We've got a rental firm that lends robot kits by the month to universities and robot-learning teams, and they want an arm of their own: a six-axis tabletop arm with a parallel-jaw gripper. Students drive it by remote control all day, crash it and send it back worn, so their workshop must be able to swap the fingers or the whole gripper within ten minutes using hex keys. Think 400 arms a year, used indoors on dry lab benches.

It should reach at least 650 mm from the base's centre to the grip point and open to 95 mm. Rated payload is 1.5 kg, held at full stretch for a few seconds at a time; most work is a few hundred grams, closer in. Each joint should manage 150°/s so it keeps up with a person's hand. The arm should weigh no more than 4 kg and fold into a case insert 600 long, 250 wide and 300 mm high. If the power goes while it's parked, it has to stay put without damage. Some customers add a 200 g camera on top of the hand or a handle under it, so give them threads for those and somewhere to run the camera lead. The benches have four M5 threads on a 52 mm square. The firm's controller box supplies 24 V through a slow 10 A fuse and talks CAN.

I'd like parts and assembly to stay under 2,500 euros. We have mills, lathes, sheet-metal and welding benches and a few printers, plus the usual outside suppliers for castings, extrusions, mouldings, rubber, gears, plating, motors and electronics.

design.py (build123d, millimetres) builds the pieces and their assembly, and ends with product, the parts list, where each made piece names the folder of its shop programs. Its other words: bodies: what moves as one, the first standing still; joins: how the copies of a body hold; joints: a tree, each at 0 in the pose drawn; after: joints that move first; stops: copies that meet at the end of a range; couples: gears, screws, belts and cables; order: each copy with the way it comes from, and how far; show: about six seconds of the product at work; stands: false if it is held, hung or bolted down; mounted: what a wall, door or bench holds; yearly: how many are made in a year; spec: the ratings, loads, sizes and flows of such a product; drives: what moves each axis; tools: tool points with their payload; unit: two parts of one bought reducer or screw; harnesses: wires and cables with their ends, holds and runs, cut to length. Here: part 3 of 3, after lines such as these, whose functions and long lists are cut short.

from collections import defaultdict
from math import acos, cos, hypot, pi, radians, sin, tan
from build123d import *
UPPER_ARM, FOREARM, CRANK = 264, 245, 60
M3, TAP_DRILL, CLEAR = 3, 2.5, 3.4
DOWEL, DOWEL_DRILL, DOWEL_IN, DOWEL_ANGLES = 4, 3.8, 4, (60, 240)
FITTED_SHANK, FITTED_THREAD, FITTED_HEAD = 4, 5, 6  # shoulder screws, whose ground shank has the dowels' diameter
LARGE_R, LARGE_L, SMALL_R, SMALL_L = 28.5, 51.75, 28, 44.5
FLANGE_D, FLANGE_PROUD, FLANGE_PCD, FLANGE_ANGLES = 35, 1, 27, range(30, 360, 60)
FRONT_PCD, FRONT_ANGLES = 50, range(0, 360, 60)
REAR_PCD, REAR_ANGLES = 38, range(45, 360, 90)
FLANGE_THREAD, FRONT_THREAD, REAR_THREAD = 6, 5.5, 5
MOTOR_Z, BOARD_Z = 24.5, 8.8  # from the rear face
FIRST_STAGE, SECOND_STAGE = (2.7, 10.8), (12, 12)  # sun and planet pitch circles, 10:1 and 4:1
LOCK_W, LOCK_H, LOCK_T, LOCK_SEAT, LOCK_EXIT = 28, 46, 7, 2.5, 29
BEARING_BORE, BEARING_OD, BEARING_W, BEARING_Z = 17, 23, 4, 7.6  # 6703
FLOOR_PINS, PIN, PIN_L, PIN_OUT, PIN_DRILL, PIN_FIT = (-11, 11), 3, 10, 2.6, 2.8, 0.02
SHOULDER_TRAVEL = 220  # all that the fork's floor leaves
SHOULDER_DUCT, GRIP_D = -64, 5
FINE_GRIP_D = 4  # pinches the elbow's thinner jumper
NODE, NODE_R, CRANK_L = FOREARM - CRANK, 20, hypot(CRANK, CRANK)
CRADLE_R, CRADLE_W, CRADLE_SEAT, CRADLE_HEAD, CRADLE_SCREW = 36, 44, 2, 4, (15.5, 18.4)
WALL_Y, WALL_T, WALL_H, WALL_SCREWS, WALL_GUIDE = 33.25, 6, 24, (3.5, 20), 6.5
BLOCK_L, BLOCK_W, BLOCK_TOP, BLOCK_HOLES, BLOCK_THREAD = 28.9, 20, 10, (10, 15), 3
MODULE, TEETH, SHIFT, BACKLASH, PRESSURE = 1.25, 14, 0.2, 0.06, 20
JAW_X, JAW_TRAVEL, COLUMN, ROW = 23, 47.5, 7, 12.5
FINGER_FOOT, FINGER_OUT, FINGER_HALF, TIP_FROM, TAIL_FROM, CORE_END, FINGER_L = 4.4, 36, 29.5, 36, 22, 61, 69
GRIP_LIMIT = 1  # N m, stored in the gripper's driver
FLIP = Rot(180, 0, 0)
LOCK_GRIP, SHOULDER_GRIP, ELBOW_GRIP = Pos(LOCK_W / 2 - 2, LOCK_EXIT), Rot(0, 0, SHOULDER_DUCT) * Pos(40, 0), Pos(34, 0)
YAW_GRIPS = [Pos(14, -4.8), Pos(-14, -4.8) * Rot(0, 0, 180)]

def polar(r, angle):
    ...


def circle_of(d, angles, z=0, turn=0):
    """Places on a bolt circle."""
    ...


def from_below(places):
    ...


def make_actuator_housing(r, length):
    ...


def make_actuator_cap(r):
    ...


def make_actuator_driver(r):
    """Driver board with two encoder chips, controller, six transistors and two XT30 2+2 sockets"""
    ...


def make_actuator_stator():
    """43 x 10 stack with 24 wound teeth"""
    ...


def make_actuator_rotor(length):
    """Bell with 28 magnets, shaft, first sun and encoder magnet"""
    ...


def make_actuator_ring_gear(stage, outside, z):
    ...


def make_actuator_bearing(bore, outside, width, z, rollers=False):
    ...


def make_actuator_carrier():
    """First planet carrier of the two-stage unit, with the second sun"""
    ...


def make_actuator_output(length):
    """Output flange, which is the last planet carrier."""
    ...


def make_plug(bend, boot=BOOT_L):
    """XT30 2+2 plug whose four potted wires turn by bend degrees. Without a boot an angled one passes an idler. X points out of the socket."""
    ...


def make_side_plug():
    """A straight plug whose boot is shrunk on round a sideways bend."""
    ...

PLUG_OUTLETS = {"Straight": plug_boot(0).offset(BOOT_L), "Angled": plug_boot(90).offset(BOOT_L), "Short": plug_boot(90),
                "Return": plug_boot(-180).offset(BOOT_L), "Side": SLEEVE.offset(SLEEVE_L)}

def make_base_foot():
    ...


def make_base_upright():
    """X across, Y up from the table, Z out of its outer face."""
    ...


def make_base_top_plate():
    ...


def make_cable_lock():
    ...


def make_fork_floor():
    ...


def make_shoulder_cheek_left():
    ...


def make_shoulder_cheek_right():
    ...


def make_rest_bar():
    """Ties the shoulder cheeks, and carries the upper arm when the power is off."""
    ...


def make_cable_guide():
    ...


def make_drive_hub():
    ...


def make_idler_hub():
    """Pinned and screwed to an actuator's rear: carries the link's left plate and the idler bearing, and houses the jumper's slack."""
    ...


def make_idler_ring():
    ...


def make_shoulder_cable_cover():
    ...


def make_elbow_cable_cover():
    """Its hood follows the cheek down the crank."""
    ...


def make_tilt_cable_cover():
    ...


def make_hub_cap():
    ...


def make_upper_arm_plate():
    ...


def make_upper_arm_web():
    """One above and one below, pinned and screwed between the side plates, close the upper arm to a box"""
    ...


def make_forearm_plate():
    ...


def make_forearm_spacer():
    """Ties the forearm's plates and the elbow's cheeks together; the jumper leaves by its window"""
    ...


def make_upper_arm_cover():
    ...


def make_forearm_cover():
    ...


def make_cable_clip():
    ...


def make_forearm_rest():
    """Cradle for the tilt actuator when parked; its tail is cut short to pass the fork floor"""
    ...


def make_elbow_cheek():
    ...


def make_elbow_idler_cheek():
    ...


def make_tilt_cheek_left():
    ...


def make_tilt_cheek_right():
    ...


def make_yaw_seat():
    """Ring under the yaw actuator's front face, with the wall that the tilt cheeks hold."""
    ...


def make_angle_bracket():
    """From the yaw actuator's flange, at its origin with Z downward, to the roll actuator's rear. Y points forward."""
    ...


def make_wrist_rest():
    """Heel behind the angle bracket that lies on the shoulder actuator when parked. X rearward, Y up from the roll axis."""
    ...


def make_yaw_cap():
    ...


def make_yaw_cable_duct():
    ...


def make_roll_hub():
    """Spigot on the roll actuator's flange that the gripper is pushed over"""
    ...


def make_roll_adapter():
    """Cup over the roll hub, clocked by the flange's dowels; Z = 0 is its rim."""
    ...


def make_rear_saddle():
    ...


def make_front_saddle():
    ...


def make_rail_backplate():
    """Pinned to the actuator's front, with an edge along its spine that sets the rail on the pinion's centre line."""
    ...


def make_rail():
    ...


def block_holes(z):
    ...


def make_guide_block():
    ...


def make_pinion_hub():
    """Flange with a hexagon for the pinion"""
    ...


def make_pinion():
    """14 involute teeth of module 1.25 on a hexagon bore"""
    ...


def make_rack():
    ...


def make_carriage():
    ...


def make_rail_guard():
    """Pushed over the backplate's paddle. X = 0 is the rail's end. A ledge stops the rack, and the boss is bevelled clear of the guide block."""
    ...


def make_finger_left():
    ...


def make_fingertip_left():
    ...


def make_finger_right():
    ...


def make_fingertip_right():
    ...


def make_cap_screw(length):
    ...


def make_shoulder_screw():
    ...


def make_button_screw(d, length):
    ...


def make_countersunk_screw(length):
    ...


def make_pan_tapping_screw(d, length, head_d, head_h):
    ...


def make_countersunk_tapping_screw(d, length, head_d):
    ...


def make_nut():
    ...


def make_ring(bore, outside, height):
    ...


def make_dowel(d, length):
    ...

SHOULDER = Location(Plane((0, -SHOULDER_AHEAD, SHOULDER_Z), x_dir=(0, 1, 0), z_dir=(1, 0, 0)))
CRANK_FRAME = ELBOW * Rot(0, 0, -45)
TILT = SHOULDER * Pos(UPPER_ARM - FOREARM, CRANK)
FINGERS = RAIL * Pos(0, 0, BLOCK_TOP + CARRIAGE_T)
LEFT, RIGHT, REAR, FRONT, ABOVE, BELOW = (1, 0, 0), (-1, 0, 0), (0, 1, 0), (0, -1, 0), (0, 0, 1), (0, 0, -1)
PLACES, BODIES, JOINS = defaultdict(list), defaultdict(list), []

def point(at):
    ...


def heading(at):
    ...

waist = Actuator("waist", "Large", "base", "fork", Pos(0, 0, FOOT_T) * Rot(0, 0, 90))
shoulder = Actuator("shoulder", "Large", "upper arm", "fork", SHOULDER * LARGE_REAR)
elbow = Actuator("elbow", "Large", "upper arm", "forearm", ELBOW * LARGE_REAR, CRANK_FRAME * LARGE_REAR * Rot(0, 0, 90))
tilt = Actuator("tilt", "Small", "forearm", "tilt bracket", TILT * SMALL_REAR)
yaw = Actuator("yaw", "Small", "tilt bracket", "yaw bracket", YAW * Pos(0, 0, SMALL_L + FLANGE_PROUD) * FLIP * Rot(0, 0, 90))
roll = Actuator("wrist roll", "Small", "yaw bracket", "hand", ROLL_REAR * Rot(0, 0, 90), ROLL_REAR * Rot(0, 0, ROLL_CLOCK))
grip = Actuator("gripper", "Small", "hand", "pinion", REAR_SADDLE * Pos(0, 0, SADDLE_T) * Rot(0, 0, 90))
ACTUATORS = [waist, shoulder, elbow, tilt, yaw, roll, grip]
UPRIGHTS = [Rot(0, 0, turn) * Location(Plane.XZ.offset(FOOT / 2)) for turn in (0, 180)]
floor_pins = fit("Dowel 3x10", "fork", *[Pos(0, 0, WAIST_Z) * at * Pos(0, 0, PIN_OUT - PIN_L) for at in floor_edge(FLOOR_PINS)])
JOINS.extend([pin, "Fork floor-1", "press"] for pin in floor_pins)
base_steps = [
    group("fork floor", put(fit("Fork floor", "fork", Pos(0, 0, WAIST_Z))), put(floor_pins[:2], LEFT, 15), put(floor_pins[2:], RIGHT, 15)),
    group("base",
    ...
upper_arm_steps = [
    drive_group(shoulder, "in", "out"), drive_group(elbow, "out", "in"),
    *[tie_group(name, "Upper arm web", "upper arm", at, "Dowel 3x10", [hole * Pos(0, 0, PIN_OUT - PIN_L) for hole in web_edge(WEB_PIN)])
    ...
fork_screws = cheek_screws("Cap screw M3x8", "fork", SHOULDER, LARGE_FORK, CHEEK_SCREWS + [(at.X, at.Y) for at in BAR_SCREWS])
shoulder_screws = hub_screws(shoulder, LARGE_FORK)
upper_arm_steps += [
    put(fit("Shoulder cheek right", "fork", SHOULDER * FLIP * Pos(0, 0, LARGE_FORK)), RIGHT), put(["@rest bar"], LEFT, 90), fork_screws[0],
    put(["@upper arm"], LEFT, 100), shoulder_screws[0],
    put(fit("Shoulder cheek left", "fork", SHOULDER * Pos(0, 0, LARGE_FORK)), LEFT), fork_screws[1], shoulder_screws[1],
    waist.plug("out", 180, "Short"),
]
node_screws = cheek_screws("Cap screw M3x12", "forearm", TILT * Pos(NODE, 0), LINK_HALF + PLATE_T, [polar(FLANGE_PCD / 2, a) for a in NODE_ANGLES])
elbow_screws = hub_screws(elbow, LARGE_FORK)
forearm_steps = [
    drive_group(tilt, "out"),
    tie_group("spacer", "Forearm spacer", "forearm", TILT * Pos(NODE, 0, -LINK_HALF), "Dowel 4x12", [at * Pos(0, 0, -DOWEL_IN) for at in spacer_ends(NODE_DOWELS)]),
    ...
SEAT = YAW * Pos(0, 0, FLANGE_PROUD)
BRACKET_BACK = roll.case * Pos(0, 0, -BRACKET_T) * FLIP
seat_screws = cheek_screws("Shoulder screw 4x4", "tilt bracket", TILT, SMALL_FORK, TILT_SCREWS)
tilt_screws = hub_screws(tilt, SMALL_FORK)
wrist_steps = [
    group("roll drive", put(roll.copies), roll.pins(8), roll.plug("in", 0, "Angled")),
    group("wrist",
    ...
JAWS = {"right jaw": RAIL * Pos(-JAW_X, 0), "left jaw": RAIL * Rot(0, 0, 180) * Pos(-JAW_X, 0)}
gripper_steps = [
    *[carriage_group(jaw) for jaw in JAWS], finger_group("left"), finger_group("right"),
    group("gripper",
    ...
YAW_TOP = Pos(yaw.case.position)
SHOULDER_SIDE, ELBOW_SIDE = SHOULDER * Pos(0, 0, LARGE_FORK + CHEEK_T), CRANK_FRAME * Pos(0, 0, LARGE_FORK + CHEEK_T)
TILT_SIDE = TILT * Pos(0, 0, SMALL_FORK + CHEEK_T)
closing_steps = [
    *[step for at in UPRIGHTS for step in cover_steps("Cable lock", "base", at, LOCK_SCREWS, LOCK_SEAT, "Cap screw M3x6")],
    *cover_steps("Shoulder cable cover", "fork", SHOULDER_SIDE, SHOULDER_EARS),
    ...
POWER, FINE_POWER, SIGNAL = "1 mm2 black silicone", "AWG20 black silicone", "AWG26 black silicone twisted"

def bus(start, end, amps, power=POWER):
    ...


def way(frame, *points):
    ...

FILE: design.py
def hold(frame, at, along, **how):
    a, b = (Vector(p) for p in way(frame, at, Vector(at) + Vector(along)))
    return {**how, "at": list(a), "along": list((b - a).normalized())}


def jumper(source, sink, amps, after, holds, runs, power=POWER):
    ends = {"a": source.ends["out"], "b": sink.ends["in"]}
    if holds:
        ends = {name: {**end, "after": end["drawn"]} for name, end in ends.items()}
    return {"name": f"{source.joint} to {sink.joint}", "after": after, "ends": ends, "holds": holds, "runs": runs, "wires": bus("a", "b", amps, power)}


def braided(*via):
    return {"via": list(via), "cover": "braid"}


def idler_way(unit):
    """From the return plug in a slack bight that swings across the idler hub's room as the joint turns, and out through the stub."""
    bight = [(11, -150, 2.9), (8, -100, 3.5), (4.5, -50, 8), (4, 10, 15)]
    return way(unit.case * FLIP, (-17, -2, 2.9), *[(*polar(r, angle), z) for r, angle, z in bight])


PINCH = (0, 0, GRIP_D / 2), (1, 0, 0)
LOCK_WAY = (2.5, LOCK_EXIT - 3, 2.5)
HARNESSES = [
    {"name": "arm lead", "after": "@gripper",
     "ends": {"a": {"by": "open", "at": [-5, 120, 3], "out": FRONT}, "b": waist.ends["in"]},
     "holds": {"lock": hold(UPRIGHTS[1] * LOCK_GRIP, *PINCH, by="Cable lock-2")},
     "runs": [["b", 20, *way(UPRIGHTS[1], LOCK_WAY), "lock"], braided("lock", 99, [-20, 42, 28], [-14, 75, 13], "a")],
     "wires": bus("a", "b", 9.4)},
    jumper(waist, shoulder, 7.5, "Return plug-1",
           {"lock": hold(UPRIGHTS[0] * LOCK_GRIP, *PINCH, by="Cable lock-1"), "cheek": hold(SHOULDER_SIDE * SHOULDER_GRIP, *PINCH, by="Shoulder cable cover-1")},
           [["a", 26, *way(UPRIGHTS[0], LOCK_WAY), "lock"],
            braided("lock", 200, [27, -38, 26], [38, -56, 25], [50, -82, 25], [56, -92, 32], [58, -82, 40], [56, -55, 47], [49, -18, 51], "cheek"),
            ["b", 81, *idler_way(shoulder), *way(SHOULDER_SIDE, (4, -8, 3)), "cheek"]]),
    jumper(shoulder, elbow, 5.6, "@elbow drive", {},
           [braided("a", 205, *way(SHOULDER, (62, 0, 4), (UPPER_ARM / 2, 0, 0), (UPPER_ARM - 62, 0, 4)), "b")]),
    jumper(elbow, tilt, 3.7, "Return plug-2",
           {"cheek": hold(ELBOW_SIDE * ELBOW_GRIP, (0, 0, FINE_GRIP_D / 2), (1, 0, 0), by="Elbow cable cover-1")},
           [["a", 70, *idler_way(elbow), *way(ELBOW_SIDE, (9, 0, 3)), "cheek"],
            braided("cheek", 226, *way(CRANK_FRAME, (42, 0, 43.5), (62, 0, 31.5), (78, 0, 26)), *way(TILT, (NODE, 0, 12), (NODE - 8, 0, 1), (NODE - 25, 0, 0), (62, 0, 4)), "b")],
           FINE_POWER),
    jumper(tilt, yaw, 2.9, "Return plug-3",
           {"guide": hold(SEAT, (9, WALL_Y + 5.9, -WALL_GUIDE), (1, 0, -1.2), tie="Cable guide-2")},
           [braided("a", 114, *idler_way(tilt), *way(TILT_SIDE, (-6, 7, 3), (-16, 21.5, 2), (-24, 30.5, -4), (-26.5, 33.5, -14)), "guide"),
            braided("guide", 49, *way(SEAT, (1, 35, 12)), "b")]),
    {"name": "yaw to roll and gripper", "after": "@gripper",
     "ends": {"a": yaw.ends["out"], "roll": roll.ends["in"], "grip": grip.ends["in"]},
     "holds": {name: hold(YAW_TOP * at, *PINCH, by="Yaw cap-1") for name, at in zip(("left", "right"), YAW_GRIPS)},
     "runs": [["a", 26, "right"], ["a", 26, "left"],
              braided("right", 130, [-29, -75, 256], [-34, -82, 246], [-36, -92, 229], [-33, -98, 209], [-23, -98, 199], [-8, -86, 196], "roll"),
              braided("left", 220, [31, -76, 254], [35, -78, 234], [42, -80, 200], [54, -88, 156], [54, -112, 156], [36, -114, 191], "grip")],
     "wires": bus("a", "roll", 0.8) + bus("a", "grip", 1.3)},
]


def copies(name, piece):
    return [at * piece for at in PLACES[name]]


if __name__ == "__main__":
    assembly = Compound(children=[
        *copies("Base foot", make_base_foot()),  # Base foot
        *copies("Base upright", make_base_upright()),  # Base upright
        *copies("Base top plate", make_base_top_plate()),  # Base top plate
        *copies("Cable lock", make_cable_lock()),  # Cable lock
        *copies("Fork floor", make_fork_floor()),  # Fork floor
        *copies("Shoulder cheek left", make_shoulder_cheek_left()),  # Shoulder cheek left
        *copies("Shoulder cheek right", make_shoulder_cheek_right()),  # Shoulder cheek right
        *copies("Rest bar", make_rest_bar()),  # Rest bar
        *copies("Cable guide", make_cable_guide()),  # Cable guide
        *copies("Drive hub", make_drive_hub()),  # Drive hub
        *copies("Idler hub", make_idler_hub()),  # Idler hub
        *copies("Idler ring", make_idler_ring()),  # Idler ring
        *copies("Shoulder cable cover", make_shoulder_cable_cover()),  # Shoulder cable cover
        *copies("Hub cap", make_hub_cap()),  # Hub cap
        *copies("Upper arm plate", make_upper_arm_plate()),  # Upper arm plate
        *copies("Upper arm web", make_upper_arm_web()),  # Upper arm web
        *copies("Upper arm cover", make_upper_arm_cover()),  # Upper arm cover
        *copies("Cable clip", make_cable_clip()),  # Cable clip
        *copies("Forearm rest", make_forearm_rest()),  # Forearm rest
        *copies("Elbow cheek", make_elbow_cheek()),  # Elbow cheek
        *copies("Elbow idler cheek", make_elbow_idler_cheek()),  # Elbow idler cheek
        *copies("Elbow cable cover", make_elbow_cable_cover()),  # Elbow cable cover
        *copies("Forearm plate", make_forearm_plate()),  # Forearm plate
        *copies("Forearm spacer", make_forearm_spacer()),  # Forearm spacer
        *copies("Forearm cover", make_forearm_cover()),  # Forearm cover
        *copies("Tilt cheek left", make_tilt_cheek_left()),  # Tilt cheek left
        *copies("Tilt cheek right", make_tilt_cheek_right()),  # Tilt cheek right
        *copies("Tilt cable cover", make_tilt_cable_cover()),  # Tilt cable cover
        *copies("Yaw seat", make_yaw_seat()),  # Yaw seat
        *copies("Yaw cap", make_yaw_cap()),  # Yaw cap
        *copies("Yaw cable duct", make_yaw_cable_duct()),  # Yaw cable duct
        *copies("Angle bracket", make_angle_bracket()),  # Angle bracket
        *copies("Wrist rest", make_wrist_rest()),  # Wrist rest

        *copies("Roll hub", make_roll_hub()),  # Roll hub
        *copies("Roll adapter", make_roll_adapter()),  # Roll adapter
        *copies("Rear saddle", make_rear_saddle()),  # Rear saddle
        *copies("Front saddle", make_front_saddle()),  # Front saddle
        *copies("Rail backplate", make_rail_backplate()),  # Rail backplate
        *copies("Rail", make_rail()),  # Rail
        *copies("Guide block", make_guide_block()),  # Guide block
        *copies("Pinion hub", make_pinion_hub()),  # Pinion hub
        *copies("Pinion", make_pinion()),  # Pinion
        *copies("Rack", make_rack()),  # Rack
        *copies("Carriage", make_carriage()),  # Carriage
        *copies("Rail guard", make_rail_guard()),  # Rail guard
        *copies("Finger left", make_finger_left()),  # Finger left
        *copies("Finger right", make_finger_right()),  # Finger right
        *copies("Fingertip left", make_fingertip_left()),  # Fingertip left
        *copies("Fingertip right", make_fingertip_right()),  # Fingertip right
        *copies("Large actuator housing", make_actuator_housing(LARGE_R, LARGE_L)),  # Large actuator housing
        *copies("Large actuator rear cap", make_actuator_cap(LARGE_R)),  # Large actuator rear cap
        *copies("Large actuator driver board", make_actuator_driver(LARGE_R)),  # Large actuator driver board
        *copies("Large actuator stator", make_actuator_stator()),  # Large actuator stator
        *copies("Large actuator rotor", make_actuator_rotor(LARGE_L)),  # Large actuator rotor
        *copies("Large actuator ring gear", make_actuator_ring_gear(FIRST_STAGE, 27, MOTOR_Z)),  # Large actuator ring gear
        *copies("Large actuator rotor bearing", make_actuator_bearing(5, 11, 3, MOTOR_Z - 7)),  # Large actuator rotor bearing
        *copies("Large actuator output bearing", make_actuator_bearing(FLANGE_D, 44, 5, LARGE_L - 6, rollers=True)),  # Large actuator output bearing
        *copies("Large actuator output", make_actuator_output(LARGE_L)),  # Large actuator output
        *copies("Large actuator second ring gear", make_actuator_ring_gear(SECOND_STAGE, 42, LARGE_L - 11.5)),  # Large actuator second ring gear
        *copies("Large actuator first carrier", make_actuator_carrier()),  # Large actuator first carrier
        *copies("Small actuator housing", make_actuator_housing(SMALL_R, SMALL_L)),  # Small actuator housing
        *copies("Small actuator rear cap", make_actuator_cap(SMALL_R)),  # Small actuator rear cap
        *copies("Small actuator driver board", make_actuator_driver(SMALL_R)),  # Small actuator driver board
        *copies("Small actuator stator", make_actuator_stator()),  # Small actuator stator
        *copies("Small actuator rotor", make_actuator_rotor(SMALL_L)),  # Small actuator rotor
        *copies("Small actuator ring gear", make_actuator_ring_gear(FIRST_STAGE, 27, MOTOR_Z)),  # Small actuator ring gear
        *copies("Small actuator rotor bearing", make_actuator_bearing(5, 11, 3, MOTOR_Z - 7)),  # Small actuator rotor bearing
        *copies("Small actuator output bearing", make_actuator_bearing(FLANGE_D, 44, 5, SMALL_L - 6)),  # Small actuator output bearing
        *copies("Small actuator output", make_actuator_output(SMALL_L)),  # Small actuator output
        *copies("Idler bearing inner ring", make_ring(BEARING_BORE, 19.96, BEARING_W)),  # Idler bearing inner ring
        *copies("Idler bearing outer ring", make_ring(20.04, BEARING_OD, BEARING_W)),  # Idler bearing outer ring
        *copies("Straight plug", make_plug(0)),  # Straight plug
        *copies("Angled plug", make_plug(90)),  # Angled plug
        *copies("Short plug", make_plug(90, 0)),  # Short plug
        *copies("Return plug", make_plug(-180)),  # Return plug
        *copies("Side plug", make_side_plug()),  # Side plug
        *copies("Cap screw M3x5", make_cap_screw(5)),  # Cap screw M3x5
        *copies("Cap screw M3x6", make_cap_screw(6)),  # Cap screw M3x6
        *copies("Cap screw M3x8", make_cap_screw(8)),  # Cap screw M3x8
        *copies("Cap screw M3x10", make_cap_screw(10)),  # Cap screw M3x10
        *copies("Cap screw M3x12", make_cap_screw(12)),  # Cap screw M3x12
        *copies("Shoulder screw 4x4", make_shoulder_screw()),  # Shoulder screw 4x4
        *copies("Button screw M3x6", make_button_screw(3, 6)),  # Button screw M3x6
        *copies("Button screw M3x8", make_button_screw(3, 8)),  # Button screw M3x8
        *copies("Button screw M3x10", make_button_screw(3, 10)),  # Button screw M3x10
        *copies("Button screw M4x8", make_button_screw(4, 8)),  # Button screw M4x8
        *copies("Countersunk screw M3x8", make_countersunk_screw(8)),  # Countersunk screw M3x8
        *copies("Countersunk screw M3x10", make_countersunk_screw(10)),  # Countersunk screw M3x10
        *copies("Tapping screw 2x6", make_countersunk_tapping_screw(2, 6, CRADLE_HEAD)),  # Tapping screw 2x6
        *copies("Tapping screw 2.9x9.5", make_pan_tapping_screw(2.9, 9.5, 5.5, 2.4)),  # Tapping screw 2.9x9.5
        *copies("Nut M3", make_nut()),  # Nut M3
        *copies("Washer M4", make_ring(4.3, 9, 0.8)),  # Washer M4
        *copies("Dowel 3x8", make_dowel(PIN, 8)),  # Dowel 3x8
        *copies("Dowel 3x10", make_dowel(PIN, PIN_L)),  # Dowel 3x10
        *copies("Dowel 4x6", make_dowel(DOWEL, 6)),  # Dowel 4x6
        *copies("Dowel 4x8", make_dowel(DOWEL, 8)),  # Dowel 4x8
        *copies("Dowel 4x12", make_dowel(DOWEL, 12)),  # Dowel 4x12
        *copies("Dowel 4x14", make_dowel(DOWEL, 14)),  # Dowel 4x14
    ])

# ---------------------------------------------------------------- Product


def made(names, material, finish):
    return {name: {"folder": name.lower().replace(" ", "_"), "material": material, "finish": finish} for name in names}


def threads(places, depth):
    return [{"male": False, "d": M3, "pitch": 0.5, "from": point(at), "to": point(at * Pos(0, 0, -depth))} for at in places]


def actuator_pieces(size, name, length, grams):
    looks = {"housing": ("aluminium", ANODISED), "rear cap": ("aluminium", ANODISED), "driver board": ("FR4", "black plastic"),
             "stator": ("copper", "copper"), "output": ("aluminium", "aluminium")}
    tapped = {"housing": threads(circle_of(FRONT_PCD, FRONT_ANGLES, length), FRONT_THREAD),
              "rear cap": threads(from_below(circle_of(REAR_PCD, REAR_ANGLES)), REAR_THREAD),
              "output": threads(circle_of(FLANGE_PCD, FLANGE_ANGLES, length + FLANGE_PROUD), FLANGE_THREAD)}
    return {f"{size} actuator {part}": {"bought": name, "grams": mass, "threads": tapped.get(part, []),
                                        **dict(zip(("material", "finish"), looks.get(part, ("steel", "steel"))))}
            for part, mass in grams.items()}


ANODISED, BLACK_PLASTIC, BLACK_STEEL = "#1c1c1e anodised", "#232325 plastic", "blackened steel"
SCREW_STANDARDS = {"Cap": "ISO4762", "Button": "ISO7380", "Countersunk": "ISO10642", "Tapping": "TAPPING"}
MOTOR_GRAMS = {"rear cap": 16, "driver board": 15, "stator": 72, "rotor": 62, "ring gear": 7, "rotor bearing": 1, "output bearing": 15}
GUIDE = {"bought": "profile rail and carriage miniature 9, standard, 170 long, 1.86 kN", "material": "bearing steel", "finish": "ground steel"}
AXES = {"waist": ("base", "fork", ABOVE, [-175, 175]), "shoulder": ("fork", "upper arm", LEFT, [0, SHOULDER_TRAVEL]),
        "elbow": ("upper arm", "forearm", RIGHT, [0, 270]), "tilt": ("forearm", "tilt bracket", RIGHT, [-90, 90]),
        "yaw": ("tilt bracket", "yaw bracket", BELOW, [-90, 90]), "wrist roll": ("yaw bracket", "hand", FRONT, [-135, 135])}
MM_A_DEGREE = pi * MODULE * TEETH / 360
OPEN = JAW_TRAVEL / MM_A_DEGREE
AXES["gripper"] = ("hand", "pinion", FRONT, [0, OPEN])
UNFOLD = {"shoulder": {"elbow": 180}, "tilt": {"elbow": 60}, "yaw": {"elbow": 60}}  # the folded wrist would strike the base or the shoulder
GEARING = {"Large": [("rotor", "rotor", 40), ("carrier", "first carrier", 4)], "Small": [("rotor", "rotor", 10)]}

product = {
    "name": "Six-axis tabletop arm with parallel rack-and-pinion gripper",
    "yearly": 400,
    "pieces": {
        **made(["Base foot", "Base upright", "Base top plate", "Fork floor", "Shoulder cheek left", "Shoulder cheek right", "Rest bar",
                "Drive hub", "Idler hub", "Idler ring", "Upper arm plate", "Elbow cheek", "Forearm plate", "Tilt cheek left",
                "Tilt cheek right", "Yaw seat", "Angle bracket", "Roll hub", "Roll adapter", "Rear saddle", "Front saddle",
                "Rail backplate", "Carriage", "Upper arm web", "Elbow idler cheek", "Forearm spacer"], "aluminium 6061-T6", ANODISED),
        **made(["Cable lock", "Cable guide", "Shoulder cable cover", "Hub cap", "Cable clip", "Forearm rest",
                "Elbow cable cover", "Tilt cable cover", "Yaw cap", "Yaw cable duct", "Wrist rest", "Rail guard"], "PA12", BLACK_PLASTIC),
        **made(["Upper arm cover", "Forearm cover"], "ABS", BLACK_PLASTIC),
        **made(["Pinion hub", "Pinion", "Rack"], "alloy steel 42CrMo4", BLACK_STEEL),
        **made(["Finger left", "Finger right"], "PA12", "#2c2c2e plastic"),
        **made(["Fingertip left", "Fingertip right"], "silicone", "black rubber"),
        **actuator_pieces("Large", "planetary servo actuator 57 x 53, 40:1, 24 V 60 W, 9 N m, with crossed-roller output, CAN driver and two encoders", LARGE_L,
                          {**MOTOR_GRAMS, "housing": 100, "output": 32, "second ring gear": 18, "first carrier": 22}),
        **actuator_pieces("Small", "planetary servo actuator 56 x 46, 10:1, 24 V 60 W, 3 N m, with CAN driver and two encoders", SMALL_L,
                          {**MOTOR_GRAMS, "housing": 68, "output": 44}),
        "Rail": {**GUIDE, "grams": 65},
        "Guide block": {**GUIDE, "grams": 16, "threads": threads(block_holes(BLOCK_TOP), BLOCK_THREAD)},
        **{f"Idler bearing {ring} ring": {"bought": "ball bearing 6703-ZZ, 17 x 23 x 4", "material": "bearing steel", "finish": "ground steel", "grams": 2}
           for ring in ("inner", "outer")},
        **{f"{kind} plug": {"bought": f"XT30 2+2 cable plug, {kind.lower()}, 15 A", "material": "PA6", "finish": "black plastic", "grams": 2}
           for kind in PLUG_OUTLETS},
        **{name: {"bought": f"{standard} {name.split()[-1]}", "finish": BLACK_STEEL} for name in PLACES
           for kind, standard in SCREW_STANDARDS.items() if name.startswith(f"{kind} screw")},
        **{f"Dowel 4x{length}": {"bought": f"ISO2338 4x{length}"} for length in (6, 8, 12, 14)},
        **{f"Dowel 3x{length}": {"bought": f"hardened dowel pin 3 m6 x {length}, steel, ISO 8734", "material": "hardened steel, 60 HRC",
                                 "finish": "ground steel", "grams": grams} for length, grams in ((8, 0.44), (10, 0.55))},
        "Shoulder screw 4x4": {"bought": "precision socket shoulder screw, 4 h7 x 4, M3", "material": "alloy steel 12.9", "finish": BLACK_STEEL, "grams": 1.2,
                               "threads": [{"male": True, "d": M3, "pitch": 0.5, "from": [0, 0, -FITTED_SHANK], "to": [0, 0, -FITTED_SHANK - FITTED_THREAD]}]},
        "Tapping screw 2x6": {"bought": "WOOD 2x6", "finish": BLACK_STEEL},  # countersunk, to pass the fork floor
        "Nut M3": {"bought": "ISO4032 M3"},
        "Washer M4": {"bought": "ISO7089 M4"},
    },
    "bodies": dict(BODIES),
    "joins": JOINS,
    "joints": [
        *[{"name": unit.joint, "type": "hinge", "at": point(unit.face), **dict(zip(("on", "moves", "axis", "range"), AXES[unit.joint])),
           **({"after": UNFOLD[unit.joint]} if unit.joint in UNFOLD else {})} for unit in ACTUATORS],
        *[{"name": jaw, "type": "slide", "on": "hand", "moves": jaw, "at": point(at), "axis": way, "range": [0, JAW_TRAVEL]}
          for (jaw, at), way in zip(JAWS.items(), (RIGHT, LEFT))],
        *[{"name": f"{unit.joint} {body}", "type": "hinge", "on": unit.on, "moves": f"{unit.joint} {body}",
           "at": point(unit.case * Pos(0, 0, MOTOR_Z)), "axis": heading(unit.case)} for unit in ACTUATORS for body, _, _ in GEARING[unit.size]],
    ],
    "stops": [
        {"joint": "gripper", "at": 0, "between": ["Fingertip left-1", "Fingertip right-1"]},
        {"joint": "gripper", "at": OPEN, "between": ["Rack-2", "Rail guard-1"]},
    ],
    "couples": [
        *[{"follows": jaw, "drive": "gripper", "ratio": MM_A_DEGREE, "between": [f"Rack-{k + 1}", "Pinion-1"]} for k, jaw in enumerate(JAWS)],
        *[{"follows": f"{unit.joint} {body}", "drive": unit.joint, "ratio": ratio, "between": [unit.parts[part], unit.parts["output"]], "unit": True}
          for unit in ACTUATORS for body, part, ratio in GEARING[unit.size]],
    ],
    # The ratings are the actuators' own. The gripper's would give 171 N a jaw; its driver stops at GRIP_LIMIT, which is 57 N,
    # and at most 6.7 N m on a guide block, with the payload at the tips of the open jaws, where 7.35 is allowed
    # The payload is a short-time load: held level at full reach it asks 24, 14 and 5 N m of shoulder, elbow and tilt, under their peaks.
    "drives": [{"joint": unit.joint, "by": [unit.parts["stator"], unit.parts["rotor"]], "speed": 360 if unit is grip else 180, "brake": False,
                **({"rated": 9, "peak": 27} if unit.size == "Large" else {"rated": 3, "peak": 7}),
                **({"limit": GRIP_LIMIT} if unit is grip else {})} for unit in ACTUATORS],
    "tools": [{"on": "Rail backplate-1", "at": point(FINGERS * Pos(0, 0, FINGER_L - 12.2)), "payload_kg": 1.5}],
    "harnesses": HARNESSES,
    "order": base_steps + upper_arm_steps + forearm_steps + wrist_steps + gripper_steps + closing_steps,
    "show": [
        {"move": {"shoulder": 60, "elbow": 70, "tilt": -15, "waist": -35, "gripper": 300}, "seconds": 1.4},
        {"move": {"shoulder": 98, "elbow": 62, "tilt": -32}, "seconds": 0.8},
        {"move": {"gripper": 90}, "seconds": 0.6},
        {"move": {"shoulder": 70, "elbow": 85, "tilt": -20, "waist": 40, "yaw": 35, "wrist roll": 90}, "seconds": 1.4},
        {"move": {"gripper": 300}, "seconds": 0.6},
        {"move": {"shoulder": 0, "elbow": 0, "tilt": 0, "waist": 0, "yaw": 0, "wrist roll": 0, "gripper": 0}, "seconds": 1.6},
    ],
    "stands": False,
    "mounted": ["Base foot-1"],
    "spec": {"grams": 4000, "volts": 24,
             "work": [{"drive": "gripper", "by": "motor", "out": "left jaw", "travel": JAW_TRAVEL, "newtons": 171, "rated": 3000}]},
}
